Small machine shops ask us for a robot that loads lathes and mills, stacks trays, and can be moved to a new task within a day. We need a floor-mounted six-axis industrial robot arm, supplied with its service lines and a light gripper for round work.

It bolts to the steel floor plates that our customers already have. Our existing cabinet holds the controller and six 400 V servo drives, and also supplies 24 V. Compressed air and a network line must be available at the upper arm. Buyers also add their own tool lines in a 35 mm hose, and must be able to change it without opening a drive. The air carries coolant mist and dust. No axis may drop when power fails. ISO 10218-1 applies.

This is a middle-priced product: cost matters, but accuracy sells it. We are a machine builder with machining, sheet-metal and assembly shops, and regular suppliers of castings, forgings, mouldings, gears, drives and electronics.

| Need | Target or limit |
|---|---|
| Volume | 1,000 a year |
| Payload at the flange, gripper included | 10 kg, centred up to 100 mm ahead of the flange and 50 mm off its axis |
| Reach to the wrist centre | 1,420 mm |
| Repeatability | ±0.05 mm |
| Speed | base, shoulder and elbow 180°/s; wrist axes 250°/s |
| Travel | base ±150°, wrist bend ±100°, flange ±300° |
| Mass | at most 200 kg |
| Floor plate | 350 x 400 mm, four M12 anchors on a 260 mm square |
| Tool face | ISO 9409-1-31.5-4-M5 |
| Protection | IP54 |
| Gripper | dry round work, 30 to 60 mm, 2 kg |
| Draw of the buyer's hose | 200 mm |

The designer's answer:

**1. What 10 kg at full stretch asks of six axes**

I number the axes A1 (base) to A6 (flange). The flange lies 80 mm beyond the wrist centre, so the load's centre is up to 180 mm beyond it. The worst pose for A2 and A3 is straight out and level. My mass estimates, still to be weighed, are 15 kg for the link arm, 22 kg for the elbow with its hoses, and 7 kg for forearm and wrist.

- A2: 9.81 x (10 x 1.45 + 7 x 1.06 + 22 x 0.71 + 15 x 0.30) = 412 N m.
- A3: 9.81 x (10 x 0.84 + 7 x 0.45 + 22 x 0.10) = 135 N m.
- A4 and A5: 98 N x 187 mm = 18 N m, plus about 1 N m for the wrist.
- A6: 98 N x 50 mm = 5 N m.

| Axis | Motor x ratio x assumed efficiency | Rated | Needed |
|---|---|---|---|
| A2 | 6.3 x 118 x 0.8 = 595 N m | 560 | 412 |
| A3 | 2.2 x 100 x 0.8 = 176 N m | 160 | 135 |
| A4 | 0.45 x 80 x 0.7 = 25 N m | 22 | 19 |
| A5 | 0.40 x 108 x 0.7 = 30 N m | 28 | 19 |
| A6 | 0.22 x 80 x 0.7 = 12 N m | 11 | 5 |

A1 carries no weight, only inertia: about 57 kg m² at full stretch, without the motor's own rotor. Its 1,000 N m peak reaches 180°/s in 57 x 3.14 / 1,000 = 0.18 s.

**2. Splitting 1,420 mm of reach**

The shoulder stands 150 mm ahead of A1, the link arm is 610 mm long and the forearm 660 mm. A shoulder on A1's own axis would need 150 mm more arm. Payload and forearm alone would then add 17 x 9.81 x 0.15 = 25 N m at A2.

**3. An arm on one side, made as a closed box**

A fork round the elbow would need a second bearing there and would block the folding forearm. A one-sided arm lets the forearm swing past. Its section lies about 116 mm off the forearm's plane, so 39 kg beyond it twists it with 44 N m. An open channel with 9 mm walls has a torsion constant of about 300 x 9³ / 3 = 0.07 million mm⁴. The closed box has about 4 x 5,700² x 9 / 314 = 3.7 million, so the arm is a box. Two wells in its back hold the core in casting and later admit the joint screws.

Eight M12 screws hold the arm to A2's reducer by friction: 8 x 60 kN x 0.14 x 48 mm = 3,200 N m, against a 1,300 N m peak. The washers press the as-cast arm with 60,000 / 309 = 194 N/mm², beyond its yield of roughly 80 to 120, so a steel ring under all heads or less preload has to be worked out, and likewise for A3's M8 screws. Each large reducer brings its own main bearings.

**4. Seven lines through a turning base**

Six cables and an air tube must rise through A1. A motor on the axis would block them, so it stands 90 mm aside and drives a hollow 59:1 reducer through 30 and 60 teeth of module 2. A fixed steel sleeve, 36 mm in the bore, keeps the lines off the spinning shaft. The bundle hangs in a loop in the pedestal, where it can twist.

A2 uses the same motor, gears and reducer. Coupled straight to that reducer, the motor would give only 6.3 x 59 x 0.8 = 297 N m.

**5. Lines that a buyer can reach**

Routing inside the link arm would look cleaner, but a line change would open two joints. A 44 mm corrugated conduit therefore runs outside, from the column to the elbow's cover. That cover carries the air outlet and the network socket. With no lines through A3, its motor can sit on the axis in a recess of the elbow.

A2 swings the lower conduit through 250°, so 765 mm hang free between two clips. The upper clip stands 100 mm off the arm and is turned 40°, to wind the loop away from the closing gap.

The buyer's 35 mm hose lies in a guide box on the elbow. A slider can follow it for 231 mm against a spring, once the buyer has put a collar on the hose to draw it.

**6. Wrist motors near their work**

Motors 5 and 6 could sit in the elbow and drive through nested tubes and bevel gears, which add backlash. Placed ahead, they cost A3 only 9.81 x (0.8 x 0.51 + 0.3 x 0.66) = 6 N m. I put motor 5 across the forearm with a belt to A5, and a hollow motor 6 in the wrist. A4's motor sits beside its hollow reducer, so the wrist cables pass through an acetal liner.

**7. Stopping, holding and finding zero**

Every arm motor has a spring-applied brake. A1, A2, A3 and A5 have buffered end stops. A1's post is too weak: 57 x 3.84² / 2 = 420 J at 220°/s over a 14 mm buffer means at least 30 kN, and 30,000 x 17 / 700 = 730 N/mm² at its root, beyond common ductile iron's yield. Post and buffers must grow, and the other stops be worked out likewise. A4 turns through 370° and A6 through 700°, so a simple stop can't serve them and the controller limits both. On A1, A2, A3 and A5 a probe pin passes through a bored mark of one link into a hole of the next.

**8. A gripper for round work**

Three fingers centre a round part. An M6 spindle pulls a nut and three links: 0.12 N m x 2π / 1 mm x 0.2 = 150 N. On the smallest work the pads move 2.2 mm for each millimetre of nut, which leaves 68 N of grip. With rubber at a friction of 0.5 that holds 34 N, against a weight of 20 N. With 2 kg in hand instead of 10 kg, A1 turns only about 57 - 10 x 1.60² + 2 x 1.65² = 37 kg m² at full stretch. Its hardest start can then pull at the work with 2 x 1,000 / 37 x 1.65 = 89 N and throw it, and other axes can add to that. The controller must cap acceleration while work is held, and a stronger servo must grip for twice the remaining pull and weight, brake stops included; links and pins have to be worked out for it.

**9. Iron below, aluminium above**

Pedestal and column are ductile iron: stiff, and too near A1 to load the arm. The castings beyond A2 are A356, sized as cast because we don't heat-treat it.

**Making, at 1,000 a year**

- Large housings: sand cast with cores, then milled. Fixed die cores couldn't leave the closed arm. Each reducer's seat and pilot are cut in one set-up.
- Forearm side covers: moulded ABS with 2 mm walls and 3° of draft.
- Sheet brackets and plates: laser cut, and bent where needed.
- Gears: hobbed and case hardened; the flanks aren't ground.
- Gaskets and foam seals: die cut.
- Bought: motors, reducers, belts, bearings, seals, connectors, conduits and the gripper's servo.

**Assembly and service**

1. Screw reducer 1 to the column and the column to the pedestal; push in the cable sleeve.
2. Add reducer 2, both large motors and the link arm.
3. Build the elbow on the bench with reducers 3 and 4 and motor 4. Screw it to the arm, then add motor 3.
4. Fit the forearm, slide in the bench-built wrist, then add its trunnion, motor 5 and belt.
5. Draw in the cables, with the conduits threaded over those that run outside, then fit boards and covers.
6. Add guide box and gripper, clip in the conduits, and fill the gearboxes through their plugs. Set the loop's length, run A2 slowly to both ends, zero the axes and test the brakes.

Motors 1 to 3 come off from outside. Motors 2 and 3 take their brakes along, so a hoist must first carry what they hold, with the tool off: by a taut sling round the link arm, 0.5 m from A2, for motor 2, and round the elbow's front end for motor 3. With the arm level, the first sling carries (7 x 1.06 + 22 x 0.71 + 15 x 0.30) / 0.5 = 55 kg. The model below still lacks the changes to gripper, conduit, stops, screw seats and foam seals; all hold up its release. The buyer's hose is reached by unscrewing the guide box's channel.

**Check against the brief**

| Target | Verdict |
|---|---|
| 1,000 a year | processes suit it; capacity to be tested |
| 10 kg payload | met on static torque, with A4 tightest at 19 of 22 N m |
| Reach | met, 1,420 mm |
| ±0.05 mm | to be tested |
| Speeds | met: 210°/s at the slowest main axis, 311°/s at the slowest wrist axis |
| Travel | met: ±170°, ±120°, ±350° |
| 200 kg | about 165 kg estimated; to be weighed |
| Floor plate | met: foot 313 x 346 mm |
| Tool face | met: pilot, threads and a free 5 mm locating hole, 7 mm deep, for the tool's own pin, which our gripper has too. The dowel between flange and reducer sits beside this hole and ends 3 mm below the face; one that ran through the hole and stood 3 mm proud would need a hole in each tool |
| IP54, ISO 10218-1 | IP54 to be tested, once NBR foam replaces the forearm's EPDM seals, which swell in oily mist; ISO 10218-1 missed at A1's stop, the rest to be tested |
| No drop on power loss | brakes on all six axes, their torque not yet specified: A2's must exceed 412 / 118 = 3.5 N m; holding to be tested |
| Gripper | 27 to 69 mm met; 2 kg met at rest with the tool pointing down, missed in fast motion; with the stronger servo and capped acceleration, to be tested in other poses and in motion |
| Hose | 231 mm of slider travel, and changed from outside; the collar on the buyer's hose is to be tested |
| Air and network at the upper arm | met, at the elbow |
| Middle price | not costed |
| New task within a day | not shown; a move with re-zeroing has to be timed |

These weak spots stay open:

- The spur gears of A1 and A2 have 0.1 mm of backlash. At 1.6 m that is 0.1 / 60 / 59 x 1,600 = 0.045 mm when a point is approached from both sides. The reducers' play and hardening distortion come on top; if the robot misses ±0.05 mm, the gears must be paired, and the reducers chosen, for less.
- The free conduit loop rubs lightly on column and arm near A2's forward end. A limper or longer one could be pinched, so the first robot must prove it. As 400 V lines run inside, it needs renewable wear sleeves where it rubs, and must be proved with them on. Their places and thickness have to be worked out, for they also stiffen the loop and take up room.
- A3's upper buffer has room for only 3 mm of polyurethane and is replaced after a crash. In some shoulder positions the folded forearm could reach the column before that stop is solid; only the controller prevents it, so a buffer on the column has to be worked out before release.
- The gripper holds only a fifth of the robot's payload. Heavier work needs a larger hand.

design.py (build123d, millimetres) builds the pieces and their assembly, and ends with product, the parts list, where each made piece names the folder of its shop programs. Part 1 of 5:

FILE: design.py
"""Six-axis industrial robot arm, 10 kg at 1,420 mm, with its dress pack and a three-finger gripper."""
import math
from bisect import bisect
from collections import namedtuple
from functools import cache
from itertools import accumulate

from build123d import *


X, Y, Z = Vector(1, 0, 0), Vector(0, 1, 0), Vector(0, 0, 1)

# ---- Axes
SHOULDER_OUT, SHOULDER_HEIGHT = 150, 450
ARM_LENGTH, ELBOW_OFFSET, FOREARM_LENGTH, FLANGE_DISTANCE = 610, 20, 660, 80
POSE = {"A1": -90, "A2": -61.5, "A3": 55, "A4": 0, "A5": 24.5, "A6": 0}
RANGES = {"A1": (-170, 170), "A2": (-185, 65), "A3": (-137, 163), "A4": (-185, 185), "A5": (-120, 120), "A6": (-350, 350)}
# Each axis is zeroed at its angle here: the probe's pin drops through the zero mark of one link into a hole of the next.
# On A4 a gauge with two pins bridges the seam, and on A6 a blade lies in the notches of nose and flange.
MASTERING, GAUGE_D = {"A1": 11, "A2": -97, "A3": 125, "A4": 0, "A5": 35, "A6": 0}, 3
A2_AT = (-SHOULDER_OUT, SHOULDER_HEIGHT)  # on the column
A3_ON_ARM, A3_AT = (0, ARM_LENGTH), (0, -ELBOW_OFFSET)  # on the link arm, on the elbow
A5_AT = (-FOREARM_LENGTH, 0)  # on the forearm

# ---- Screws
PITCH = {2: 0.4, 3: 0.5, 4: 0.7, 5: 0.8, 6: 1, 8: 1.25, 10: 1.5, 12: 1.75, 14: 1.5, 16: 1.5, 20: 1.5}
TAP_DRILL = {3: 2.5, 4: 3.3, 5: 4.2, 6: 5, 8: 6.8, 10: 8.5, 12: 10.2, 14: 12.5, 16: 14.5, 20: 18.5}
CLEARANCE = {3: 3.4, 4: 4.5, 5: 5.5, 6: 6.6, 8: 9, 12: 13.5}
CAP_HEAD = {3: 5.5, 4: 7, 5: 8.5, 6: 10, 8: 13, 12: 18}
HEX_KEY = {3: 2.5, 4: 3, 5: 4, 6: 5, 8: 6, 12: 10}
SUNK_HEAD = {3: 6.7, 4: 9, 5: 11.2, 6: 13.4}
WASHERS = {8: (8.4, 16, 1.6), 12: (13, 24, 2.5)}  # ISO 7089
DRILL_POINT = 140
EDGE_BREAK = 0.3  # the chamfer on cut edges that a hand meets
GASKET_THICK, GASKET_GAP, FOAM_THICK, FOAM_GAP = 1, 0.8, 1.5, 1  # free and squeezed

# ---- Drives
Motor = namedtuple("Motor", "square flat length flange pilot pcd screw shaft reach can can_length")
BIG_MOTOR = Motor(126, 77, 166, 10, 110, 130, 8, 22, 50, 100, 38)  # A1 and A2
A3_MOTOR = Motor(96, 56, 160, 9, 80, 100, 6, 14, 30, 94, 36)
A4_MOTOR = Motor(42, 32, 110, 8, 22, 44, 3, 8, 20, 0, 0)
A5_MOTOR = Motor(55, 44, 82, 8, 30, 62, 4, 8, 14, 0, 0)
A6_MOTOR = Motor(38, 0, 64, 3, 60, 52, 3, 8, 11, 0, 0)  # round, with a hollow shaft
MOTOR_CAP = [(0, 0), (26, 0), (26, 8, 1), (19, 8), (19, 12, 1), (4, 12), (4, 11), (0, 11)]
MOTOR_PLUG_D, MOTOR_PLUG_FOOT, MOTOR_PLUG_OUT, MOTOR_PLUG_DROP = 28, 55, 23, 39
MOTOR_SEALS = {BIG_MOTOR: 35, A3_MOTOR: 24}  # DIN 3760 shaft seals keep the gear oil from bearing and brake
A6_SHAFT_BORE, LEAD_TUBE_D, LEAD_TUBE_BORE = 4.5, 3.5, 2.8  # the steel tube, held at both ends, keeps the gripper's lead off the spinning shaft
SLIP_RING_D, SLIP_RING_LENGTH, SLIP_RING_FLANGE, SLIP_RING_ROTOR, SLIP_RING_SCREWS = 12.5, 14, 1.5, 7, [(0, -15), (0, 15)]
A6_LEAD_NOTCH, A6_LEAD_WAY = (13, 15), 11  # the notch's floor and length; the width of notch and channel

# The case seats on z = 0 and reaches "depth" into its housing; the output face lies at "height".
Reducer = namedtuple("Reducer", "flange thick body depth pcd count screw output height step out_pcd out_count out_screw shaft bearing")
BIG_REDUCER = Reducer(184, 16, 150, 16, 168, 10, 8, 128, 50, 6, 96, 8, 12, 51, 8)  # A1 and A2
A3_REDUCER = Reducer(133, 12, 108, 14, 121, 8, 6, 90, 40, 6, 66, 8, 8, 28, 6)
A4_REDUCER = Reducer(95, 8, 74, 25.5, 84, 12, 3, 62, 19, 4, 40, 8, 4, 26, 4)
A5_REDUCER = Reducer(72, 12, 72, 0, 64, 8, 3, 54, 17, 1, 42, 6, 4, 22, 3)  # built round a flat gear set of size 20, 70 x 14
A6_REDUCER = Reducer(60, 16, 60, 0, 52, 6, 3, 44, 21, 1, 29, 4, 4, 15, 4.5)  # built round one of size 17, 60 x 12.5
CARRIER_RINGS = {BIG_REDUCER: 72, A3_REDUCER: 40}  # O-rings in the output faces, inside their screws
OUTPUT_DOWELS = {BIG_REDUCER: (10, 30), A3_REDUCER: (8, 24), A4_REDUCER: (4, 12), A5_REDUCER: (5, 12)}  # half in the output and half in its link
DOWEL_GRIP, DOWEL_PLAY = 0.03, 0.02  # a diamond dowel has a u6 shank, which stays tight in warm aluminium, and an f7 head, both for H7 holes
DRAIN_AT, DRAIN_D, DRAIN_Z, A3_OIL_Y, TAPER_PLUG = (0, 31.5), 6, 215, 23, (14, 8)
BIG_RATIO, A3_RATIO, A4_RATIO, A5_RATIO, A6_RATIO = 59, 100, 50, 100, 80
INPUT_FLANGE_D, INPUT_FLANGE_Z, INPUT_PCD, INPUT_BORE = 66, -34, 54, 42
MODULE, PINION_TEETH, WHEEL_TEETH, BACKLASH = 2, 30, 60, 0.05
MOTOR_OFFSET = MODULE * (PINION_TEETH + WHEEL_TEETH) / 2
MOTOR_SET_BACK, MOTOR_ANGLE = 104, 10.5  # from the reducer's seat to the motor's flange; round from straight behind
WHEEL_WIDTH, WHEEL_RECESS, WHEEL_BORE = 18, 4, 42
PINION_HUB_D, PINION_HUB, PINION_FROM, PINION_TO, PINION_SEAT = 40, 38, 5, 25, 18
PINION_ROOM_R = 35  # cored to size
KEYS = {BIG_MOTOR: (6, 2.8), A3_MOTOR: (5, 2.3)}  # DIN 6885: width, and depth in the hub
(KEY_WIDTH, KEY_DEPTH), KEY_SLOT, KEY_PLAY = KEYS[BIG_MOTOR], 33, 0.3
SLEEVE_D, SLEEVE_BORE, SLEEVE_FLANGE_D, SLEEVE_FLANGE, SLEEVE_PCD, SLEEVE_LENGTH = 40, 36, 64, 4, 54, 144
SEAL_D, SEAL_WIDTH, SEAL_Z = 52, 7, 333
BELT_PITCH, BELT_BACK, BELT_LAND = 3, 0.8, 0.38  # HTD 3M
Belt = namedtuple("Belt", "teeth large small width")
A4_BELT, A5_BELT = Belt(57, 40, 25, 9), Belt(130, 30, 28, 6)
A4_BELT_X, A5_BELT_Y = -288.5, -49.6
A4_INPUT_D, A4_INPUT_Z, A4_INPUT_PCD, A4_BORE = 34, -31.5, 27.5, 21
A5_INPUT_PCD, A5_INPUT_PILOT, PULLEY_BEARING, STUB_BEARING = 11, 6, (17, 26, 5), (8, 16, 4)  # the two bearings of A5's input
LINER_D, LINER_BORE, LINER_SEAT_D, LINER_SEAT, LINER_LENGTH = 19, 16, 22, 16, 91
LINER_COLLAR_D, LINER_COLLAR, LINER_BARB, LINER_NOSE, LINER_PLAY = 25, 1.3, 0.3, 2.3, 0.2
LINER_TONGUES, LINER_TONGUE_BORE, LINER_TONGUE_ROOT, LINER_SLIT = 6, 18, 10, 3.2

# ---- Harness: loose ETFE cores in screened sleeves. Each cable's diameter, and its place in the bundle
A1_CABLES = {"A1 power": (10, (8, 8)), "A2 power": (10, (8, -8)), "A1 resolver": (6, (0, 14)), "A2 resolver": (6, (14, 0)),
             "power trunk": (11, (-8, -8)), "signal trunk": (10, (-8, 8)), "air": (6, (0, -14))}
TRUNKS = {"power trunk": (11, (5, 6.5)), "signal trunk": (10, (5, -6.5)), "air": (6, (-8, 0))}
A3_CABLES = {"power": (8, (0, 3.6)), "resolver": (6, (0, -4.6))}
WRIST_CABLES = {"A5 power": (4.5, (-3.5, -2.7)), "A5 resolver": (4, (-3.8, 2.2)), "A6 power": (4.5, (1.2, 4.3)), "A6 resolver": (4, (4.6, 0)), "gripper": (2.5, (1.8, -4.4))}
INSERT_THICK, A1_INSERT_D, TRUNK_INSERT_D, A3_INSERT_D, A1_INSERT_Z = 10, 42, 32, 20, 362
COUPLER, COUPLER_FOOT, COUPLER_SCREWS, COUPLER_WAYS, HARNESS_PLUG, PLUG_SEAT = (22, 22, 49), 3, [(0, -15), (0, 15)], (9, 24.5, 40), (20, 18, 14), 3
ELBOW_COUPLER_AT, FOREARM_COUPLER_AT = (-186, 9.5), (-418, 0)
PLUG_PLAY = 0.15  # all round a harness plug in its coupler

# ---- Pedestal and connector box
PEDESTAL_R, PEDESTAL_TOP, PEDESTAL_WALL = 153.5, 256, 14
FOOT_TOP, FOOT_PAD, ANCHOR_SQUARE, ANCHOR_D = 18, 4, 260, 14
FOOT = [(-155, 150, 30), (-155, -183, 32), (-101, -183, 20), (-101, -120), (101, -120), (101, -183, 20), (155, -183, 32), (155, 150, 30)]
FOOT_HOLES, FOOT_PIN_HOLES = [(143, 113), (116, -146)], [(133, -162)]
JACKING_D, FOOT_PIN_D = 12, 10
DECK_UNDER, DECK_TOP = 205, 229
PORCH_HALF, PORCH_Y, PORCH_TOP, CHEEK_Y, CHEEK_FROM = 105, -139, 235, -150, 38
WINDOW_AT = (30, 68)
BOX_HALF, BOX_Z, BOX_DEPTH, BOX_WALL, BOX_SLOPE = 99, (14, 205), 56, 4.5, 30
BOX_SCREWS = [(x, z) for x in (-89, 89) for z in (24, 164)]
PANEL_Y = PORCH_Y - BOX_DEPTH
SERVICE_PORT, NETWORK_PORT, BUS_PORT, SPARE_PORT, AIR_PORT = (-66, 139), (-33, 132), (5, 135), (-29, 56), (10, 82)
TOOL_PORTS, DATA_PORT, POWER_PORT = [(-66, 88), (-66, 39)], (40, 39), (61, 116)
LABEL_FIELD, LABEL_FIELDS = (17, 10), [(-66, 161), (-33, 164), (5, 164), (61, 163), (10, 105), (-66, 115), (-29, 85), (-66, 65)]
RDC_SIZE, RDC_AT, RDC_HOLES = (150, 70), (0, 135), [(x, z) for x in (-70, 70) for z in (-30, 30)]
EDS_SIZE, EDS_AT, EDS_HOLES = (24, 46), (-72, 62), [(0, -18), (0, 18)]
RDC_HEADERS = {"memory": -59, "tool supply": -48, "tool command": -38.5, "trunk": -14, "A1": 14, "A2": 35, "data": 58}
RDC_HEADER_ROW, SPARE_HEADER, EDS_HEADER = -30, (-50, -7), (0, 10)
BOARD, STANDOFF, EARTH_AT = 1.6, 8, (76, 80)
STOP_BAR_HALF, STOP_BAR_Z, STOP_BAR, STOP_SCREWS = 94, (208, 233), 11, [(x, 221) for x in (-84, -64, 64, 84)]
STOP_LEDGE = [(-54, -145), (-54, -152), (-22, -160, 20), (-22, -197, 11), (22, -197, 11), (22, -160, 20), (54, -152), (54, -145)]
STOP_POST, STOP_LEDGE_Z, STOP_POST_TOP = [(-6, -174), (-11, -197), (11, -197), (6, -174)], (215, 229), 257
A1_GAUGE_R = 180

# ---- Column
A1_SEAT, A2_SEAT, COLUMN_UNDER = 275, 34, 258
TURNTABLE_R, TURNTABLE_Z, TOWER = 152, (253, 287), [(0, 280), (106, 280), (92, 290, 10), (90, 341, 12), (0, 348)]
DRUM_R, DRUM_TAIL_R, DRUM_LEVELS, DRUM_FACE, DRUM_SLOPE = 109, 52, [(-60, 4), (0, 0), (22, 2)], -41, 3.5
DRUM_CORE, DRUM_CROWN = [(0, 0), (96.5, 0), (95, 36), (0, 36)], [(0, -2), (94, -2), (91, 1.5), (0, 9)]
DRUM_RIM_Y, DRUM_RIM_R, BELL_RIM_Y = 20, (93, 109.7), 21.5  # the machined faces of A2's running gap
NECK = [(-130, 262), (-123, 334, 20), (-180, 349), (-150, 450), (-60, 450), (-22, 410), (-22, 262)]
NOSE_LUG = [(-140, 284), (-176, 284, 22), (-203, 258, 12), (-203, 238, 10), (-168, 238, 8), (-164, 259, 6), (-140, 260)]
NOSE_HALF, A1_BUFFER_AT = 9, (-186, 250)
BUFFER_D, BUFFER_HEIGHT = 19, 14
RIM_BLOCK_X, RIM_BLOCK_Z, RIM_BLOCK_Y, RIM_HOLE = (43, 86), (262, 284), -164, (57, 273)
EYE_AT, EYE_D, EYE_TOP = -203, 28, 555
EYE_RIB = [(-238, 500), (-243, 538, 12), (-215, 551), (-200, 520)]
EYE_PAD = [(-196, 535), (-196, 561), (-172, 566), (-150, 556), (-150, 535)]
DRUM_EAR = [(-132, 545), (-130, 560), (-101, 584, 9), (-86, 566, 8), (-90, 520)]
PLUG_SPREAD, PLUG_X, PLUG_Y, TOWER_PLUGS, TOWER_PLUG_Y = 70, -158, -48, [(-34, 322), (8, 322)], 94
A2_SUMP, A2_SUMP_R = (-93, 378), 37
VANE_LUG, VANE_Z, VANE_SCREWS = (140, 200, 24), 286, [(170, -12), (193, 15)]
VANE = [(160, -22, 3), (186, -22, 6), (203, 8, 6), (203, 44, 6), (160, 44, 3)]
STRAP = [(-192, 340, 3), (-193, 326, 20), (-186, 262, 4), (-172, 262, 4), (-168, 283, 12), (-148, 287), (-148, 291), (-163, 302, 14), (-156, 335, 2)]
STRAP_SCREWS, STRAP_THICK = [(-186, 331), (-179, 270)], 3
CONDUIT_LUG, CONDUIT_TILT = Vector(-120, -111, 287), 12  # clip and conduit pass over the stop post of A1
CABLE_WELL, CABLE_WELL_Z, TUNNEL_WAY, TUNNELS = (-18, 38, -139, -99), 263, Vector(4, 1, 0).normalized(), [(13, Vector(-86, -146, 272)), (17, Vector(-86, -128, 272))]
STOP_BLOCK, STOP_BLOCK_Y, STOP_BLOCK_TOP, OVERTRAVEL = 20, 62, 135, 1

# ---- Link arm: half widths along it
ARM_ROWS = [(0, 89), (100, 81), (230, 70), (365, 63), (470, 62), (560, 66), (ARM_LENGTH, 68)]
ARM_FACE, ARM_FLOOR, ARM_PARTING, ARM_WALL, ARM_CROWN_R = 82, 104, 100, 9, 600
ARM_BACK, ARM_BACK_Z, ARM_BACK_INSET = 150, (84, 150, 400, 548), 19  # its closed back rises from the hubs
Well = namedtuple("Well", "at d level pcd cover")
A2_WELL, A3_WELL, ARM_COVER_THICK = Well((0, 0), 124, 134, 138, 148), Well(A3_ON_ARM, 88, 120, 104, 114), 2  # they lead to the output screws
ARM_HUB = [(0, 78), (84, 78, 4), (94, 66, 6), (95.2, 19), (107.5, 19, 1), (99, 76, 5), (80, 94), (0, 94)]
ARM_BOSS_Y, OUTPUT_Y = 80, A2_SEAT + BIG_REDUCER.height
ARM_LUG, ARM_LUG_Y, A2_BUFFER_Y, A2_BUFFER_Z = (12, 52, 112, 146), 36, 50, 128
ARM_PIP, ARM_PIP_Y = (-58, 108), 79

# ---- Elbow: rows of x, z from and to, y from and to, and how full the far and the near side are
ROLL_SEAM = -341
ELBOW_ROWS = [(-343, -52, 52, -52, 52, 2, 2), (-322, -54, 53, -52, 54, 2.3, 2), (-280, -60, 55, -51, 62, 3.6, 2.1), (-200, -62, 58, -47, 66, 4, 2.1),
              (-120, -62, 59, -41, 72, 4, 2.2), (-62, -66, 57, -33, 75, 4, 2.3), (-10, -68, 52, -22, 75, 4, 2.3)]
ELBOW_WALL, ELBOW_ROOM = 7, (-302, -84)
ELBOW_HUB = [(0, -13), (76.5, -13, 3), (77.5, 0), (76, 80), (0, 80)]
ELBOW_RECESS_R, A3_MOTOR_Y, A3_SEAT, ELBOW_FACE, SHROUD_D = 70, 10, OUTPUT_Y - A3_REDUCER.height, 78, 136
A4_SEAT = -326
DOG_THICK, DOG_HEIGHT, DOG_SPAN, A3_PAD, A3_PIN_D, A3_PIN_LENGTH, A3_PIN_OUT = 6, 23, 34, (12, 10, 10), 12, 32, 11  # the stop of A3
A3_THIN_PAD = (*A3_PAD[:2], 3)  # where the elbow folds shut, the stop is solid before the conduit bend meets the link arm
ELBOW_RIB = [(-303, -1, 1), (-250, 0, 5), (-185, 4, 6), (-130, 16, 5), (-95, 29, 3), (-72, 39, 1)]  # x, z, half width
HATCH, HATCH_FRAME, HATCH_Y, HATCH_THICK = (-297, -150, -50, 28), 10, 69, 5
TRUNK_ENTRY, USER_PORT, AIR_OUTLET = (-236, 8), (-285, -9), (-283, 17)
HATCH_SCREWS = [(x, z) for x in (-290, -205, -157) for z in (-55, 33)]
CARRIER_Z, CARRIER_PADS, CARRIER_SPREAD = 64, (-205, -55), 24
HOSE_PAD_Z, HOSE_SCREWS = -66, [(-230, 8), (-115, 8)]
SHELF_Y, SHELF_SCREWS, BRACKET_X, BRACKET_THICK = -20, [(-258, 10), (-240, 10)], -274, 3
ELBOW_MARKS = [(-333, -51.5, -6), (-333, -42, -46), (-80, -9, -70)]

# ---- Forearm and wrist
FOREARM_ROWS = [(-712, -42, 42, -50, 48, 9, 9), (-660, -43, 43, -51, 49, 9, 9), (-580, -46, 46, -54, 51, 5.5, 5.5), (-490, -51, 51, -57, 54, 3.6, 3.6),
                (-412, -53, 53, -58, 55, 3.2, 3.2), (-370, -53, 53, -55, 54, 2.8, 2.6), (-338, -52, 52, -52, 52, 2, 2)]
FOREARM_BACK, NEAR_FACE, FAR_FACE, FORK_NEAR, FORK_FAR, EAR_R = ROLL_SEAM - 1, -45, 43, -39, 33, 42.5
THROAT, SCOOP_X, SCOOP_Z = -617, -586, 50
BAY, BAY_HALF = (-562, -364), 30
TOP_PAD = [(-496, -27, 4), (-470, -27, 4), (-468, -1), (-452, -1), (-452, 27, 4), (-496, 25, 4)]
TOP_Z, CAP_AT, CAP_D, CAP_THICK, CAP_SPIGOT = 54, (-440, 14), 44, 2, 24
FOREARM_PIP = (-403, 0)
COLLAR_X, A4_GAUGE, A5_GAUGE_R = -371, (-348, ELBOW_MARKS[0][2]), 46.5
COVER_HALF, COVER_WALL, COVER_SKIRT, COVER_DRAFT, FOAM_WIDTH = 40, 2, 4, 3, 3.5
BELT_COVER_CROWN = [(-704, 7), (-660, 14), (-560, 16), (-470, 17), (-410, 15), (-368, 10)]  # x, height; it is creased at the wrist's axis
CABLE_COVER_CROWN = [(-704, 5), (-660, 11), (-560, 13), (-470, 13), (-410, 12), (-346, 9)]
BELT_COVER_END, CABLE_COVER_END, COVER_END_HALF = -372, -350, 30
BELT_COVER_SCREWS = [(x, z) for x in (-552, -400) for z in (-23, 23)]
CABLE_COVER_SCREWS = [(x, s * z) for x, z in ((-682, 22), (-575, 28), (-357, 17)) for s in (-1, 1)]
CABLE_COVER_HOLE = 3.6  # ISO 273 coarse for M3, as the moulding's length scatters
COVER_BOSS = ((-642, 7), (-634, -7), (-643, -21))
BELT_COVER_TIP_SCREWS, BELT_COVER_TIP_SEAT = COVER_BOSS[::2], 10
BARREL_R, BARREL_NEAR, BARREL_FAR, A5_SEAT = 40, -38, 31, FORK_NEAR + A5_REDUCER.height
WRIST_NECK_D, NOSE_D, NOSE_FROM, NOSE_TO, A6_SEAT, MOTOR_ROOM = 60, 64, 44, 72, 52, 29
TRUNNION_D, TRUNNION_BORE, TRUNNION_PILOT, TRUNNION_PCD, BEARING_D, BEARING_WIDTH, BEARING_Y = 40, 16, 22, 30, 52, 7, 35
A5_STOP_R, A5_PIN_D, A5_PIN_LENGTH, A5_GROOVE, A5_BUFFER_D = 33, 8, 18, (8.7, 7), 9.5
FLANGE_D, FLANGE_RECESS, FLANGE_PCD, FLANGE_PIN, FLANGE_THICK = 40, 20, 31.5, 5, 7  # ISO 9409-1-31.5-4-M5
MARK_D, MARK_HEIGHT, MARK_PIN, MARK_PIN_LENGTH = 10, 7, 5, 3

# ---- Gripper, along the tool's axis from the wrist centre
ADAPTER_D, ADAPTER_BORE, ADAPTER_FROM, ADAPTER_TO = 53, 10, 75, 84
FLANGE_SOCKET, FLANGE_PLUG = (7, 67, 76), (5, 72)  # diameter, from and to
SERVO, SERVO_EARS, SERVO_TO, SERVO_PLATE = (20, 40), 55, 112, 4
SERVO_BACK_SCREWS, SERVO_EAR_SCREWS, SERVO_SLEEVE_SCREWS = ([(s * x, t * y) for s in (-1, 1) for t in (-1, 1)] for x, y in ((5.5, 15), (5, 23.5), (6.5, 6.5)))
STEM_D, STEM_BORE, STEM_TO, SPINDLE_D = 27, 10, 150, 6
CAGE_D, CAGE_FROM, CAGE_TO, CAGE_WINDOW, CAGE_SLOT, LOCK_AT = 33, 141, 190, (152, 182, 10), 170, 145.5
LOCK_ANGLES = (60, 180)
FINGER_ANGLES, FINGER_SPLAY = (26, 146, 266), 8
POST_AT, POST_THICK, POST_WIDTH, PIVOT_R, COLLAR_BORE = 166, 5, 6, 35, 20
FINGER_LENGTH, FINGER_WIDTH, FINGER_THICK, FINGER_GAP, KNUCKLE, CLAW_PINS = 66, 6, 2.5, 5.2, 28, (58, 63)
CLAW_WIDTH, CLAW_REACH, CLAW_THICK, CLAW_RUBBER = 20, 8, 4, 1.5
NUT_FROM, NUT_LENGTH, NUT_PIN_R, NUT_PIN_AT, NUT_ARM, LINK_THICK, LINK_WIDTH, PIN_D, GRIP_STROKE = 176, 14, 9, 186, 9, 4, 5, 2, 15

# ---- Dress pack
GUIDE_X, GUIDE_HALF, GUIDE_TOP, GUIDE_BLOCK, GUIDE_MOUTH = (-313, 75), 35, 126, 24, 36
CARRIER_THICK, CHANNEL_THICK, CHANNEL_HALF, CHANNEL_TOP, CHANNEL_FLANGE = 5, 2, 32, 123, 46
CARRIER = [(-319, -38, 4), (-280, -47, 20), (43, -47, 12), (43, -160, 30), (56, -196, 4), (75, -196, 4), (75, 47, 4), (-280, 47, 20), (-319, 38, 4)]
CHANNEL_SCREWS = [(x, y) for x in (-272, -172, -72, 28) for y in (-40, 40)]
CHANNEL_SLOTS = [(x, y) for x in (-222, -22) for y in (-40.5, 40.5)]
SLIDER_LENGTH, SPRING_D, SPRING_WIRE, SPRING_COILS, SPRING_FREE = 20, 46, 2.8, 20, 400
HOLDER_AT, HOLDER_TURN, HOLDER_SIZE, HOLDER_SPREAD = (57, -170), 20, (42, 66, 72), 36
HOSE_D, HOSE_PLATE_X, HOSE_PLATE_Y, HOSE_PLATE_LOW, HOSE_PLATE_THICK, HOSE_AT = 35, (-254, -92), -10, -114, 3, (-172, -91)
HOSE_PATH = [(-166, -66, -79), (-151, -120, -44), (-129, -164, 3), (-89, -191, 55), (-27, -194, 94)]
CONDUIT_D, LOWER_RIB, UPPER_RIB, UPPER_TAIL = 44, 24, 14, 126
CLAMP_D, CLAMP_WIDTH, CLAMP_REACH, BALL_D, BALL_ON_TAIL = 49, 22, 30, 72, 33
LOWER_PATH, LOWER_RISE = [(-185, -135, 296), (-234, -99, 289), (-257, -40, 275), (-255, 12, 267), (-243, 58, 264)], ((-123, 209, 327), (1, 0.9, 1.2))
UPPER_LEAN, BEND_R, BEND_FLANGE, BEND_SPREAD, BEND_ANGLE = 8, 40, 5, 64, 45  # the conduit ends in a flanged bend
UPPER_PATH = [(-230, 148, 62), (-182, 177, 76), (-103, 204, 63), (-87, 204, 49)]
ARM_CLAMP = (0, 340)
# 765 mm of conduit hang free between the column's clip and a clip on a bracket of the link arm, which stands off the arm and is turned to its front.
# As A2 lowers, this clip winds the loop up over the turntable and back under the hub, out of the closing gap between arm and pedestal.
LOOP_AT, LOOP_HEIGHT, LOOP_TURN, LOOP_DIP = (45, 110), 100, 40, 10
LOOP_SCREWS, LOOP_ROOT, LOOP_FOOT, LOOP_HEEL, LOOP_HEAD, LOOP_THICK = [(5, 165), (32, 185)], (30, 82), 82, 16, 16, 3


# ======== Frames: each link is drawn in its own
def belt_centres(belt):
    """The distance between the pulleys that the belt's length gives."""
    large, small = (n * BELT_PITCH / (2 * math.pi) for n in (belt.large, belt.small))
    centres = belt.teeth * BELT_PITCH / 2
    for _ in range(30):
        lean = math.asin((large - small) / centres)
        centres = (belt.teeth * BELT_PITCH - large * (math.pi + 2 * lean) - small * (math.pi - 2 * lean)) / (2 * math.cos(lean))
    return centres


def polar(r, angle, centre=(0, 0)):
    return (centre[0] + r * math.cos(math.radians(angle)), centre[1] + r * math.sin(math.radians(angle)))


def circle(pcd, count, start=None, centre=(0, 0)):
    """Evenly spaced points that straddle the first axis, unless a start is given."""
    return [polar(pcd / 2, (180 / count if start is None else start) + 360 * k / count, centre) for k in range(count)]


def case_ring(r, centre=(0, 0)):
    return circle(r.pcd, r.count, centre=centre)


def output_ring(r, centre=(0, 0)):
    return circle(r.out_pcd, r.out_count, centre=centre)


def dowel_ring(r, centre=(0, 0)):
    """A pilot centres the outputs of A1 to A4, so one dowel sets their angle. That of A5 has no pilot, and a round dowel besides."""
    return circle(r.out_pcd, 2 if r is A5_REDUCER else 1, 0, centre)


def rectangle(u0, u1, v0, v1, radius=0):
    return [(u0, v0, radius), (u1, v0, radius), (u1, v1, radius), (u0, v1, radius)]


def square(centre, side, radius=0):
    return rectangle(centre[0] - side / 2, centre[0] + side / 2, centre[1] - side / 2, centre[1] + side / 2, radius)


def mirrored(pairs):
    return [(s * u, v) for u, v in pairs for s in (-1, 1)]


def swung(corners, angle, centre=(0, 0)):
    return [(*polar(v, angle + 90, polar(u, angle, centre)), *rest) for u, v, *rest in corners]


def across(way, level):
    """The plane square to an axis at that level; it is drawn on in y z, x z or x y."""
    return Plane.YZ.offset(level) if way.X else Plane.XZ.offset(-level) if way.Y else Plane.XY.offset(level)


def spot(way, level, pair=(0, 0)):
    return across(way, level).from_local_coords(tuple(pair))


def spots(way, level, pairs):
    return [spot(way, level, p) for p in pairs]


def frame(at, way, x=None):
    return Location(Plane(origin=at, x_dir=x or (Y if abs(way.X) > 0.99 else (X - way * way.X)), z_dir=way))


SHOULDER = Pos(-SHOULDER_OUT, 0, SHOULDER_HEIGHT)
ARM = SHOULDER * Rot(0, -90 - POSE["A2"], 0)
ELBOW = ARM * Pos(0, 0, ARM_LENGTH) * Rot(0, 90 - POSE["A3"], 0) * Pos(0, 0, ELBOW_OFFSET)
WRIST = ELBOW * Pos(-FOREARM_LENGTH, 0, 0) * Rot(0, -POSE["A5"], 0)
TOOL = WRIST * Rot(0, -90, 0)
A1_MOTOR_Z, A2_MOTOR_Y = A1_SEAT + MOTOR_SET_BACK, A2_SEAT - MOTOR_SET_BACK
A1_MOTOR_AT, A2_MOTOR_AT = polar(MOTOR_OFFSET, MOTOR_ANGLE), polar(MOTOR_OFFSET, -MOTOR_ANGLE, A2_AT)
A4_MOTOR_AT, A5_MOTOR_AT = polar(belt_centres(A4_BELT), -45), (belt_centres(A5_BELT) - FOREARM_LENGTH, 0)
GUIDE_FLOOR = CARRIER_Z + CARRIER_THICK
GUIDE_AXIS = GUIDE_FLOOR + 27
WRIST_MARK = polar(A5_GAUGE_R, 180 + MASTERING["A5"], A5_AT)
KNUCKLE_AT = polar(KNUCKLE, 90 - FINGER_SPLAY, (PIVOT_R, POST_AT))
LINK_LENGTH = math.dist(KNUCKLE_AT, (NUT_PIN_R, NUT_PIN_AT))


# ======== Sketches and features
def rounded(corners, inset=0):
    """For each corner (u, v, radius) of a polygon drawn in by inset: its arc's start, middle and end, and the radius, negative clockwise."""
    points = [Vector(c[0], c[1]) for c in corners]
    sense = math.copysign(1, sum(a.cross(b).Z for a, b in zip(points, points[1:] + points[:1])))
    arcs = []
    for k, corner in enumerate(corners):
        a, b = (points[k] - points[k - 1]).normalized(), (points[(k + 1) % len(points)] - points[k]).normalized()
        turn = math.atan2(a.cross(b).Z, a.dot(b))
        side = math.copysign(1, turn)
        tip = points[k] + Z.cross(a + b) * (sense * inset / (1 + a.dot(b)))
        radius = max(corner[2] - inset * side * sense, 0.5) if len(corner) > 2 and corner[2] else 0
        leg = radius * math.tan(abs(turn) / 2)
        middle = tip + (b - a).normalized() * radius * (1 / math.cos(turn / 2) - 1) if radius else tip
        arcs.append((tip - a * leg, middle, tip + b * leg, radius * side))
    return arcs


def outline(corners, inset=0):
    """A polygon with rounded corners, as a face."""
    arcs = rounded(corners, inset)
    with BuildSketch(mode=Mode.PRIVATE) as sketch:
        with BuildLine():
            for before, (start, middle, end, radius) in zip(arcs[-1:] + arcs, arcs):
                if (start - before[2]).length > 1e-6:
                    Line(before[2], start)
                if radius:
                    ThreePointArc(start, middle, end)
        make_face()
    return sketch.face()


def teardrop(large, small, centres):
    """The face round two circles: the large one at the origin, the small one on the x axis."""
    lean = math.degrees(math.asin((large - small) / centres))
    with BuildSketch(mode=Mode.PRIVATE) as sketch:
        with BuildLine():
            first = ThreePointArc(*[polar(large, a) for a in (90 - lean, 180, lean - 90)])
            second = ThreePointArc(*[polar(small, a, (centres, 0)) for a in (lean - 90, 0, 90 - lean)])
            Line(first @ 1, second @ 0)
            Line(second @ 1, first @ 0)
        make_face()
    return sketch.face()


def turned(profile, at=(0, 0, 0), way=Z, mode=Mode.ADD):
    """Revolves corners (radius, height, fillet) about an axis."""
    return revolve(frame(at, way) * (Plane.XZ * outline(profile)), Axis(at, way), mode=mode)


def rod(d, start, end, at=(0, 0, 0), way=Z, bore=0, mode=Mode.ADD):
    return turned(rectangle(bore / 2, d / 2, start, end), at, way, mode)


def slab(corners, way, start, end, mode=Mode.ADD):
    """Extrudes an outline between two levels of an axis."""
    return extrude(across(way, min(start, end)) * outline(corners), abs(end - start), dir=[abs(v) for v in way], mode=mode)


def drafted(corners, way, levels, mode=Mode.ADD):
    """Lofts an outline through (level, inset) pairs: a block or pocket with draft."""
    return loft([across(way, level) * outline(corners, inset) for level, inset in levels], ruled=True, mode=mode)


def parted(corners, start, end, mode=Mode.ADD):
    """A block that crosses the parting at y = 0 and has 1.5 degrees of draft from it both ways."""
    return drafted(corners, Y, [(y, abs(y) * math.tan(math.radians(1.5))) for y in (start, 0, end)], mode)


def section(x, z0, z1, y0, y1, far, near):
    """A flowing link's outline at x: two superellipse halves that meet at y = 0 and lean in from there by the draft."""
    z, half, edges = (z0 + z1) / 2, (z1 - z0) / 2, []
    for wide, power in ((y1, far), (y0, near)):
        lean = math.tan(math.radians(1.5)) * abs(wide)
        turns = [k * math.pi / 400 for k in range(401)]
        rise = [abs(math.sin(t)) ** (2 / power) if 0 < k < 400 else 0 for k, t in enumerate(turns)]
        fine = [(x, wide * r, z + (half - lean * r) * math.copysign(abs(math.cos(t)) ** (2 / power), math.cos(t))) for t, r in zip(turns, rise)]
        run = [0, *accumulate(math.dist(a, b) for a, b in zip(fine, fine[1:]))]
        steps = [(bisect(run, s := run[-1] * k / 16) - 1, s) for k in range(1, 16)]
        between = [Vector(fine[i]) + (Vector(fine[i + 1]) - Vector(fine[i])) * ((s - run[i]) / (run[i + 1] - run[i])) for i, s in steps]
        ways = [Vector(0, way * wide, -lean).normalized() * (run[-1] / 16) for way in (1, -1)]
        edges.append(Edge.make_spline([Vector(fine[0]), *between, Vector(fine[-1])], ways, parameters=list(range(17)), scale=False))
    return Face(Wire(edges))


def row_at(rows, x):
    """The row at x, on curves that pass through the given rows and never overshoot them."""
    rates = [[(v - u) / (b[0] - a[0]) for u, v in zip(a, b)] for a, b in zip(rows, rows[1:])]
    slopes = [rates[0], *([2 * p * q / (p + q) if p * q > 0 else 0 for p, q in zip(a, b)] for a, b in zip(rates, rates[1:])), rates[-1]]
    k = min(max(bisect([r[0] for r in rows], x) - 1, 0), len(rows) - 2)
    h = rows[k + 1][0] - rows[k][0]
    t = (x - rows[k][0]) / h
    return [(1 + 2 * t) * (1 - t) ** 2 * a + t * (1 - t) ** 2 * h * p + t * t * (3 - 2 * t) * b + t * t * (t - 1) * h * q
            for a, b, p, q in zip(rows[k], rows[k + 1], slopes[k], slopes[k + 1])]


def flowing(rows, wall=0, span=None, count=14, mode=Mode.ADD):
    """Lofts a link through its rows; with a wall, the room inside it."""
    start, end = span or (rows[0][0], rows[-1][0])
    even = [row_at(rows, start + (end - start) * k / (count - 1)) for k in range(count)]
    return loft([section(x, z0 + wall, z1 - wall, y0 + wall, y1 - wall, far, near) for x, z0, z1, y0, y1, far, near in even], mode=mode)


# Machined features. "way" points out of the metal, and "over" is what stands above the finished face.
Holes = namedtuple("Holes", "name way at d depth kind over sink through", defaults=("drill", 0, 0, False))  # drill, flat, tap or ream
Bore = namedtuple("Bore", "name way at d depth cored over lead", defaults=(0, 0, 0.5))
Facing = namedtuple("Facing", "name way level corners over")  # free all round
Pocket = namedtuple("Pocket", "name way level corners over")  # with walls
Groove = namedtuple("Groove", "name way level path width over")  # two points, or three on an arc


def pilot_drill(holes):
    """Diameter and depth of the drilling that comes before a tap or a reamer."""
    if holes.kind == "tap":
        return TAP_DRILL[holes.d], holes.depth + (0 if holes.through else 2.5 * PITCH[holes.d])
    if holes.kind == "ream":
        return round(holes.d - 0.2, 1), holes.depth + (0 if holes.through else 1)
    return holes.d, holes.depth


def machine(*features):
    """Cuts the features from the piece that is being built."""
    for f in features:
        if isinstance(f, Holes):
            (d, depth), r = pilot_drill(f), f.d / 2
            tip = 0 if f.kind == "flat" or f.through else d / 2 / math.tan(math.radians(DRILL_POINT / 2))
            mouth = [(f.sink / 2, 0), (r, r - f.sink / 2)] if f.sink else [(r, f.over)]
            pilot = [(d / 2, -f.depth), (d / 2, -depth)] if depth > f.depth else []
            cutter = turned([(0, f.over), *mouth, (r, -f.depth), *pilot, (0, -depth - tip)], mode=Mode.PRIVATE)
            with Locations(*[frame(p, f.way) for p in f.at]):
                add(cutter, mode=Mode.SUBTRACT)
        elif isinstance(f, Bore):
            r = f.d / 2
            mouth = [(r + f.lead, 0), (r, -f.lead)] if f.lead else [(r, f.over)]
            turned([(0, f.over), *mouth, (r, -f.depth), (0, -f.depth)], f.at, f.way, Mode.SUBTRACT)
        elif isinstance(f, Groove):
            with BuildSketch(across(f.way, f.level), mode=Mode.PRIVATE) as track:
                with BuildLine() as middle:
                    (Line if len(f.path) == 2 else ThreePointArc)(*f.path)
                SlotArc(middle.wire(), f.width)
            extrude(track.sketch, f.over, dir=f.way, mode=Mode.SUBTRACT)
        else:
            extrude(across(f.way, f.level) * outline(f.corners), f.over, dir=f.way, mode=Mode.SUBTRACT)


def tapped(name, way, level, pairs, size, depth, **more):
    return Holes(name, way, spots(way, level, pairs), size, depth, "tap", **more)


def reamed(name, way, level, pairs, d, depth, **more):
    return Holes(name, way, spots(way, level, pairs), d, depth, "ream", **more)


def drilled(name, way, level, pairs, d, depth, **more):
    return Holes(name, way, spots(way, level, pairs), d, depth, through=True, **more)


def spotfaced(name, way, level, pairs, d, over):
    return Holes(name, way, spots(way, level, pairs), d, 0, "flat", over)


def dowelled(name, way, level, r, centre=(0, 0)):
    """The seat of the dowel that enters a reducer's output. It is blind, so that the dowel is captive."""
    d, length = OUTPUT_DOWELS[r]
    return reamed(name, way, level, dowel_ring(r, centre), d, length / 2)


def gear_outline(teeth):
    """Involute teeth of 20 degrees, the first on the x axis."""
    pitch_r, angle = MODULE * teeth / 2, math.radians(20)
    base, root, tip = pitch_r * math.cos(angle), pitch_r - 1.25 * MODULE, pitch_r + MODULE

    def half(r):
        roll = math.acos(min(base / r, 1))
        return math.degrees((math.pi * MODULE / 2 - BACKLASH) / (2 * pitch_r) + math.tan(angle) - angle - math.tan(roll) + roll)

    radii = [max(base, root) + (tip - max(base, root)) * f for f in (0, 0.45, 1)]
    with BuildSketch(mode=Mode.PRIVATE) as sketch:
        with BuildLine():
            for k in range(teeth):
                a = 360 * k / teeth
                for s in (-1, 1):
                    ThreePointArc(*[polar(r, a + s * half(r)) for r in radii])
                    if root < base:
                        Line(polar(root, a + s * half(root)), polar(base, a + s * half(base)))
                ThreePointArc(*[polar(tip, a + s * half(tip)) for s in (-1, 0, 1)])
                Line(polar(root, a + half(root)), polar(root, a + 360 / teeth - half(root)))
        make_face()
    return sketch.face()


# ======== Pedestal and connector box
ANCHORS = circle(ANCHOR_SQUARE * math.sqrt(2), 4)
FOOT_PADS = [rectangle(x - 24, x + 24, y - 48, y + 19, 20) for x, y in ANCHORS]


@cache
def pedestal_room():
    inside = PEDESTAL_R - PEDESTAL_WALL
    with BuildPart() as hollow:
        turned([(0, -30), (inside + 2, -30), (inside - 5, DECK_UNDER + 8, 16), (76, DECK_UNDER + 8, 8), (68, DECK_UNDER - 2, 4), (0, DECK_UNDER - 2)])
        drafted(rectangle(-94, 94, -150, -60, 10), Z, [(-30, 0), (DECK_UNDER + 8, 5)])
        slab([(-170, -31), (PORCH_Y + 11, -31), (PORCH_Y + 16, 220), (-170, 220)], X, -150, 150, Mode.SUBTRACT)
        slab([(-9, DECK_UNDER - 1.5), (9, DECK_UNDER - 1.5), (15, DRAIN_Z), (-15, DRAIN_Z)], Y, 60, PEDESTAL_R, Mode.SUBTRACT)  # the rib that holds A1's oil drain
    return hollow.part


@cache
def pedestal_casting():
    with BuildPart() as casting:
        turned([(0, FOOT_PAD), (PEDESTAL_R + 9.5, FOOT_PAD), (PEDESTAL_R + 9, FOOT_TOP - 0.5), (PEDESTAL_R + 2, FOOT_TOP + 0.5, 6),
                (PEDESTAL_R - 2.5, 244, 4), (138, PEDESTAL_TOP, 3), (128, PEDESTAL_TOP, 3), (126, DECK_TOP, 8), (0, DECK_TOP)])
        drafted(rectangle(-156.5, 156.5, PORCH_Y - 7, 170), Z, [(FOOT_PAD, 0), (PEDESTAL_TOP + 1, 5)], Mode.INTERSECT)
        drafted(FOOT, Z, [(FOOT_PAD, -0.3), (FOOT_TOP - 2, 0), (FOOT_TOP, 2)])
        for pad in FOOT_PADS:
            drafted(pad, Z, [(-2.5, 1), (FOOT_PAD, 0)])
        drafted(rectangle(-PORCH_HALF - 3, PORCH_HALF + 3, PORCH_Y - 7.5, -60, 6), Z, [(FOOT_PAD, 0), (DECK_TOP - 1, 4.3)])
        drafted(rectangle(2 - PORCH_HALF, PORCH_HALF - 2, PORCH_Y - 3, -128.5), Z, [(DECK_TOP - 3, 0.2), (PORCH_TOP, 0.4)])
        for s in (-1, 1):  # cheeks beside the connector box
            drafted(rectangle(s * (BOX_HALF - 7), s * (PORCH_HALF + 4.5), CHEEK_Y - 4, -100), Z, [(FOOT_PAD, 0), (PORCH_TOP + 0.5, 4.5)])
        add(pedestal_room(), mode=Mode.SUBTRACT)
    return casting.part


A1_OUTPUT_Z = A1_SEAT - BIG_REDUCER.height
STANDOFFS = [(RDC_AT[0] + x, RDC_AT[1] + z) for x, z in RDC_HOLES] + [(EDS_AT[0] + x, EDS_AT[1] + z) for x, z in EDS_HOLES]
PEDESTAL_CUTS = [
    *(Facing("foot pad", -Z, 0, pad, 3) for pad in FOOT_PADS),
    drilled("anchor holes", -Z, 0, ANCHORS, ANCHOR_D, FOOT_TOP + 1),
    drilled("jacking holes", -Z, 0, mirrored(FOOT_HOLES), JACKING_D, FOOT_TOP + 1),
    reamed("locating holes", -Z, 0, mirrored(FOOT_PIN_HOLES), FOOT_PIN_D, FOOT_TOP + 1, through=True),
    Bore("seat of the output screws and the sleeve", -Z, spot(Z, DECK_UNDER), 124, 0, over=3, lead=0),
    Bore("seat of the sleeve's O-ring", -Z, spot(Z, DECK_UNDER), SLEEVE_D + 4, 3.4),
    tapped("sleeve screws", -Z, DECK_UNDER, circle(SLEEVE_PCD, 3), 4, 9),
    Bore("pilot of the reducer's carrier", Z, spot(Z, DECK_TOP), BIG_REDUCER.output, DECK_TOP - A1_OUTPUT_Z),
    Bore("sleeve bore", Z, spot(Z, A1_OUTPUT_Z), SLEEVE_D + 0.1, A1_OUTPUT_Z - DECK_UNDER + 1),
    drilled("output screws", Z, A1_OUTPUT_Z, output_ring(BIG_REDUCER), CLEARANCE[12], A1_OUTPUT_Z - DECK_UNDER),
    dowelled("output dowel", Z, A1_OUTPUT_Z, BIG_REDUCER),
    Holes("oil drain", Z, [spot(Z, A1_OUTPUT_Z, DRAIN_AT)], DRAIN_D, A1_OUTPUT_Z - DRAIN_Z),
    Pocket("seat of the connector box", -Y, PORCH_Y, rectangle(-BOX_HALF - 1, BOX_HALF + 1, -12, 270, 11), 16),
    Pocket("relief under the cheeks", -Y, PORCH_Y, rectangle(-122, 122, FOOT_TOP + 0.5, CHEEK_FROM, 9), 16),
    Bore("seat of the cable insert", -Y, spot(Y, PORCH_Y, WINDOW_AT), A1_INSERT_D, 16),
    tapped("box screws", -Y, PORCH_Y, BOX_SCREWS, 4, 8),
    tapped("earth screw", -Y, PORCH_Y, [EARTH_AT], 5, 9),
    tapped("standoffs", -Y, PORCH_Y, STANDOFFS, 3, 7),
    tapped("stop bracket screws", -Y, PORCH_Y, STOP_SCREWS, 8, 14),
]
DRAIN_Y = PEDESTAL_R - 2.5
PEDESTAL_DRAIN = [tapped("drain plug", Y, DRAIN_Y, [(0, DRAIN_Z)], TAPER_PLUG[0], 11, over=1), Holes("oil way", Y, [Vector(0, DRAIN_Y, DRAIN_Z)], 10.5, DRAIN_Y - DRAIN_AT[1] + 1, over=1)]
FOOT_MOUTHS = [drilled("mouth of a foot hole", Z, FOOT_TOP, places, d - 1, 1, sink=d + 2 * EDGE_BREAK) for d, places in ((ANCHOR_D, ANCHORS), (JACKING_D, mirrored(FOOT_HOLES)), (FOOT_PIN_D, mirrored(FOOT_PIN_HOLES)))]


def make_pedestal():
    with BuildPart() as pedestal:
        add(pedestal_casting())
        machine(*PEDESTAL_CUTS, *PEDESTAL_DRAIN, *FOOT_MOUTHS)
    return pedestal.part


@cache
def stop_bracket_casting():
    low, high = STOP_LEDGE_Z
    with BuildPart() as casting:
        drafted(rectangle(-STOP_BAR_HALF, STOP_BAR_HALF, PORCH_Y - STOP_BAR, PORCH_Y + 2, 2), Z, [(STOP_BAR_Z[0], 0.3), (low, 0), (STOP_BAR_Z[1], 0.5)])
        drafted(STOP_LEDGE, Z, [(low, 0), (high, 0.4)])
        drafted([(x, y, 2) for x, y in STOP_POST], Z, [(low, 0.5), (STOP_POST_TOP, 1.3)])
        drafted([(-12, -170, 4), (-16, -196, 2), (16, -196, 2), (12, -170, 4)], Z, [(high - 1, 0), (high + 4, 3.5)])
    return casting.part


STOP_BRACKET_CUTS = [
    Facing("back", Y, PORCH_Y, rectangle(-100, 100, 205, 236), 3),
    drilled("screw holes", Y, PORCH_Y, STOP_SCREWS, CLEARANCE[8], STOP_BAR + 1),
    spotfaced("screw seats", -Y, PORCH_Y - 7, STOP_SCREWS, 15, 5),
    spotfaced("seat of the gauge hole", Z, STOP_POST_TOP - 1, [(0, -A1_GAUGE_R)], 7, 1),
    reamed("gauge hole of A1", Z, STOP_POST_TOP - 1, [(0, -A1_GAUGE_R)], GAUGE_D, 5),
]


def make_stop_bracket():
    with BuildPart() as bracket:
        add(stop_bracket_casting())
        machine(*STOP_BRACKET_CUTS)
    return bracket.part


def box_shape(inset, back):
    """The connector box, solid: drafted, with its top front edge sloped."""
    with BuildPart() as shape:
        drafted(rectangle(-BOX_HALF, BOX_HALF, *BOX_Z), Y, [(back, inset), (PANEL_Y + inset, inset + 1.5)])
        top = BOX_Z[1] - BOX_SLOPE - inset * math.sqrt(2)
        slab([(PANEL_Y - 1, top - 1), (PANEL_Y + 45, top + 45), (PANEL_Y - 1, top + 45)], X, -110, 110, Mode.SUBTRACT)
        fillet([e for e in shape.edges() if e.center().Y < back - 1], 4 if not inset else 2)
    return shape.part


@cache
def connector_box_room():
    with BuildPart() as room:
        add(box_shape(BOX_WALL, PORCH_Y + 2))
        for x, z in BOX_SCREWS:  # screw columns along the side walls
            drafted(rectangle(x - math.copysign(5, x), math.copysign(BOX_HALF + 2, x), z - 9, z + 5, 4), Y, [(PORCH_Y + 2, 0), (PANEL_Y + 3, -1.2)], Mode.SUBTRACT)
    return room.part


def port(at, width, height, radius=3.5):
    return rectangle(at[0] - width / 2, at[0] + width / 2, at[1] - height / 2, at[1] + height / 2, radius)

# Flanged sockets: place, cut-out, and the half distances of their two screws
SOCKETS = {"Network": (NETWORK_PORT, (14, 16), (0, 13.5)), "Bus": (BUS_PORT, (26, 14), (0, 14)), "Spare": (SPARE_PORT, (16, 16), (11, 11)),
           "Data": (DATA_PORT, (18, 18), (20.5, -12)), "Power": (POWER_PORT, (38, 52), (0, 32))}
SOCKET_SCREWS = [(x + s * u, z + s * v) for (x, z), _, (u, v) in SOCKETS.values() for s in (-1, 1)]
CONNECTOR_BOX_CUTS = [
    Facing("rim", Y, PORCH_Y - GASKET_GAP, rectangle(-105, 105, 8, 210), 3),
    spotfaced("screw seats", -Y, PANEL_Y + 12, BOX_SCREWS, 8, 12),
    drilled("screw holes", Y, PORCH_Y - GASKET_GAP, BOX_SCREWS, CLEARANCE[4], BOX_DEPTH - 12),
    *(Pocket(f"{name} socket", -Y, PANEL_Y + BOX_WALL + 1, port(at, *size), BOX_WALL + 1) for name, (at, size, _) in SOCKETS.items()),
    tapped("socket screws", -Y, PANEL_Y, SOCKET_SCREWS, 3, BOX_WALL, through=True),
    tapped("round sockets", -Y, PANEL_Y, [SERVICE_PORT, AIR_PORT, *TOOL_PORTS], 16, BOX_WALL, through=True),
    *(Pocket("label field", -Y, PANEL_Y + 1, port(at, *LABEL_FIELD, 2.2), 1) for at in LABEL_FIELDS),
]


def make_connector_box():
    with BuildPart() as box:
        add(box_shape(0, PORCH_Y + 2))
        add(connector_box_room(), mode=Mode.SUBTRACT)
        machine(*CONNECTOR_BOX_CUTS)
    return box.part


GASKET, GASKET_WINDOW = rectangle(-BOX_HALF, BOX_HALF, *BOX_Z, 4), rectangle(16 - BOX_HALF, BOX_HALF - 16, BOX_Z[0] + 6, BOX_Z[1] - 6, 4)
BOX_GASKET = (GASKET, GASKET_WINDOW, [(CLEARANCE[4], BOX_SCREWS)], GASKET_THICK)


def gasket(outside, window, holes, thick):
    """A flat seal; its holes are (diameter, places) pairs."""
    with BuildPart() as seal:
        slab(outside, Z, 0, thick)
        slab(window, Z, 0, thick, Mode.SUBTRACT)
        for d, places in holes:
            with Locations(*places):
                Hole(d / 2)
    return seal.part


def make_box_gasket():
    return gasket(*BOX_GASKET)


def bare_board(size, holes):
    with BuildPart() as board:
        with BuildSketch():
            Rectangle(*size)
            with Locations(*holes):
                Circle(1.6, mode=Mode.SUBTRACT)
        extrude(amount=BOARD)
    return board.part


def make_converter_board():
    return bare_board(RDC_SIZE, RDC_HOLES)


def make_memory_board():
    return bare_board(EDS_SIZE, EDS_HOLES)


# ======== Column
A2_MARK = ((ARM_LUG[0] + ARM_LUG[1]) / 2, A2_BUFFER_Z)
VANE_MARK, (EAR_MARK,), EAR_MARK_Y = polar(A1_GAUGE_R, MASTERING["A1"]), swung([A2_MARK], 90 + MASTERING["A2"], A2_AT), ARM_LUG_Y - 2 * MARK_HEIGHT - 2
DRUM_PLUGS = [(PLUG_X, SHOULDER_HEIGHT + s * PLUG_SPREAD) for s in (-1, 1)]


def stop_block(limit, inner):
    """The outline of the block that the link arm's buffer meets just past that end of A2's range."""
    side = math.copysign(1, limit)
    face = ARM_LUG[0] - BUFFER_HEIGHT if side > 0 else ARM_LUG[1] + BUFFER_HEIGHT
    place = SHOULDER * Rot(0, -90 - limit - side * OVERTRAVEL, 0)
    corners = [(place * Pos(x, 0, z)).position for x, z, _ in rectangle(face, face - side * STOP_BLOCK, inner, STOP_BLOCK_TOP)]
    return [(p.X, p.Z, 3) for p in corners]


@cache
def column_body():
    """The column as its pattern has it, before the cores of both gearboxes are set."""
    pad, (mx, my), hub = BIG_MOTOR.square / 2 + 1, A1_MOTOR_AT, spot(Y, 0, A2_AT)
    with BuildPart() as drum:  # a teardrop round the reducer and the pinion, whose face rises toward the motor
        loft([across(Y, y) * (Pos(*A2_AT) * Rot(0, 0, -MOTOR_ANGLE) * teardrop(DRUM_R - inset, DRUM_TAIL_R - inset, MOTOR_OFFSET)) for y, inset in DRUM_LEVELS], ruled=True)
        split(bisect_by=Plane(hub + Y * DRUM_FACE, z_dir=Y.rotate(Axis.Z, -DRUM_SLOPE)))
        fillet(drum.faces().sort_by(Axis.Y)[0].edges(), 5)
        turned(DRUM_CROWN, hub + Y * DRUM_FACE, -Y.rotate(Axis.Z, -DRUM_SLOPE))
    with BuildPart() as motor_pad:
        parted(rectangle(mx - pad, mx + pad, A1_MOTOR_Z - 20, A1_MOTOR_Z + 3.5), my - pad - 1, my + pad + 1)
        slab(rectangle(mx - pad - 1, mx + pad + 1, my - pad, my + pad, 27), Z, 340, 410, Mode.INTERSECT)
    with BuildPart() as body:
        drafted(rectangle(-170, 170, *TURNTABLE_Z), Y, [(-160, 3), (0, 0), (160, 3)])
        turned([(0, 240), (TURNTABLE_R, 240), (TURNTABLE_R, 282, 4), (TURNTABLE_R - 9, 291), (0, 291)], mode=Mode.INTERSECT)
        turned(TOWER)
        parted(rectangle(-30, 27, 335, A1_INSERT_Z), -28, 28)  # the boss of the cable insert
        add(drum.part)
        turned(DRUM_CORE, hub, Y)
        drafted(NECK, Y, [(-40, 14), (-36, 10), (0, 0), (21, 2)])
        turned([(0, A2_MOTOR_Y + 9), (72, A2_MOTOR_Y + 9), (73, -36, 3), (0, -36)], spot(Y, 0, A2_MOTOR_AT), Y)
        drafted(square(A2_MOTOR_AT, 2 * pad, 25), Y, [(A2_MOTOR_Y - 2, 0.3), (A2_MOTOR_Y + 10, 0)])
        parted(rectangle(mx - 46, mx + 46, 270, A1_MOTOR_Z - 12), my - 50, my + 50)
        add(motor_pad.part)
        parted(NOSE_LUG, -NOSE_HALF - 1.5, NOSE_HALF + 1.5)
        for s in (-1, 1):  # blocks on the rim for the transport lock
            drafted(rectangle(s * RIM_BLOCK_X[0], s * RIM_BLOCK_X[1], *RIM_BLOCK_Z, 3), Y, [(RIM_BLOCK_Y - 2, 1), (-110, 0)])
        drafted(rectangle(CONDUIT_LUG.X - 11, CONDUIT_LUG.X + 11, CONDUIT_LUG.Z - 14, CONDUIT_LUG.Z + 8, 5), Y, [(CONDUIT_LUG.Y - 2, 1), (0, -1)])
        parted(rectangle(*VANE_LUG[:2], 266, VANE_Z + 2, 2), -VANE_LUG[2], VANE_LUG[2])
        turned([(0, 520), (EYE_D / 2, 520), (EYE_D / 2, EYE_TOP + 1.5), (0, EYE_TOP + 2.5)], (EYE_AT, 0, 0))
        parted(EYE_RIB, -5, 5)
        parted(EYE_PAD, -20, 6)
        parted(DRUM_EAR, -8, 8)
        turned([(0, 0), (10, 0), (9, EAR_MARK_Y + 2), (0, EAR_MARK_Y + 2)], spot(Y, 0, EAR_MARK), Y)
        for at in spots(Y, 0, DRUM_PLUGS):
            turned([(0, 36), (17.5, 36), (15.5, 2 - PLUG_Y), (0, 2 - PLUG_Y)], at, -Y)
        for limit, root, free in ((RANGES["A2"][1], 100, 110), (RANGES["A2"][0], 70, 92)):
            parted(stop_block(limit, root), -NOSE_HALF - 1.5, 21)
            drafted(stop_block(limit, free), Y, [(10, 0.4), (STOP_BLOCK_Y, 1.3)])
        for at in spots(Y, 0, TOWER_PLUGS):
            turned([(0, 50), (17, 50), (15.5, TOWER_PLUG_Y + 2), (0, TOWER_PLUG_Y + 2)], at, Y)
    return body.part


@cache
def column_rooms():
    """The gear rooms of A1 and A2, each with the well of its motor; they reach out into their core prints."""
    with BuildPart() as first:
        turned([(0, 212), (91, 222), (90, A1_SEAT - 2), (72, A1_SEAT - 2), (70, SEAL_Z, 6), (0, SEAL_Z)])
        turned([(0, 299.5), (PINION_ROOM_R, 299.5), (PINION_ROOM_R, A1_MOTOR_Z - 12), (51, A1_MOTOR_Z - 9, 3), (52, A1_MOTOR_Z + 25), (0, A1_MOTOR_Z + 32)], spot(Z, 0, A1_MOTOR_AT))
    with BuildPart() as second:
        turned([(0, 65), (71, 65), (72, 36), (70, -28, 10), (0, -35)], spot(Y, 0, A2_AT), Y)
        turned([(0, -30), (51, -30), (52, -2), (51, 12, 5), (PINION_ROOM_R + 1, 14, 3), (PINION_ROOM_R, 79.5), (0, 79.5)], spot(Y, A2_MOTOR_Y, A2_MOTOR_AT), Y)
        turned([(0, -27), (A2_SUMP_R, -26, 8), (A2_SUMP_R, 5, 8), (0, 6)], spot(Y, 0, A2_SUMP), Y)
    return [first.part, second.part]


def gearbox_cuts(name, way, seat, centre, motor_at):
    """What A1 and A2 have alike; way points from the motor to the reducer."""
    flange = seat - MOTOR_SET_BACK * sum(way)
    return [
        Bore(f"{name} reducer pilot", way, spot(way, seat, centre), BIG_REDUCER.body, 50, cored=136, lead=1),
        tapped(f"{name} case screws", way, seat, case_ring(BIG_REDUCER, centre), BIG_REDUCER.screw, 16),
        Bore(f"{name} motor pilot", -way, spot(way, flange, motor_at), BIG_MOTOR.pilot, 7, cored=92, lead=1),
        tapped(f"{name} motor screws", -way, flange, circle(BIG_MOTOR.pcd, 4, centre=motor_at), BIG_MOTOR.screw, 12),
    ]
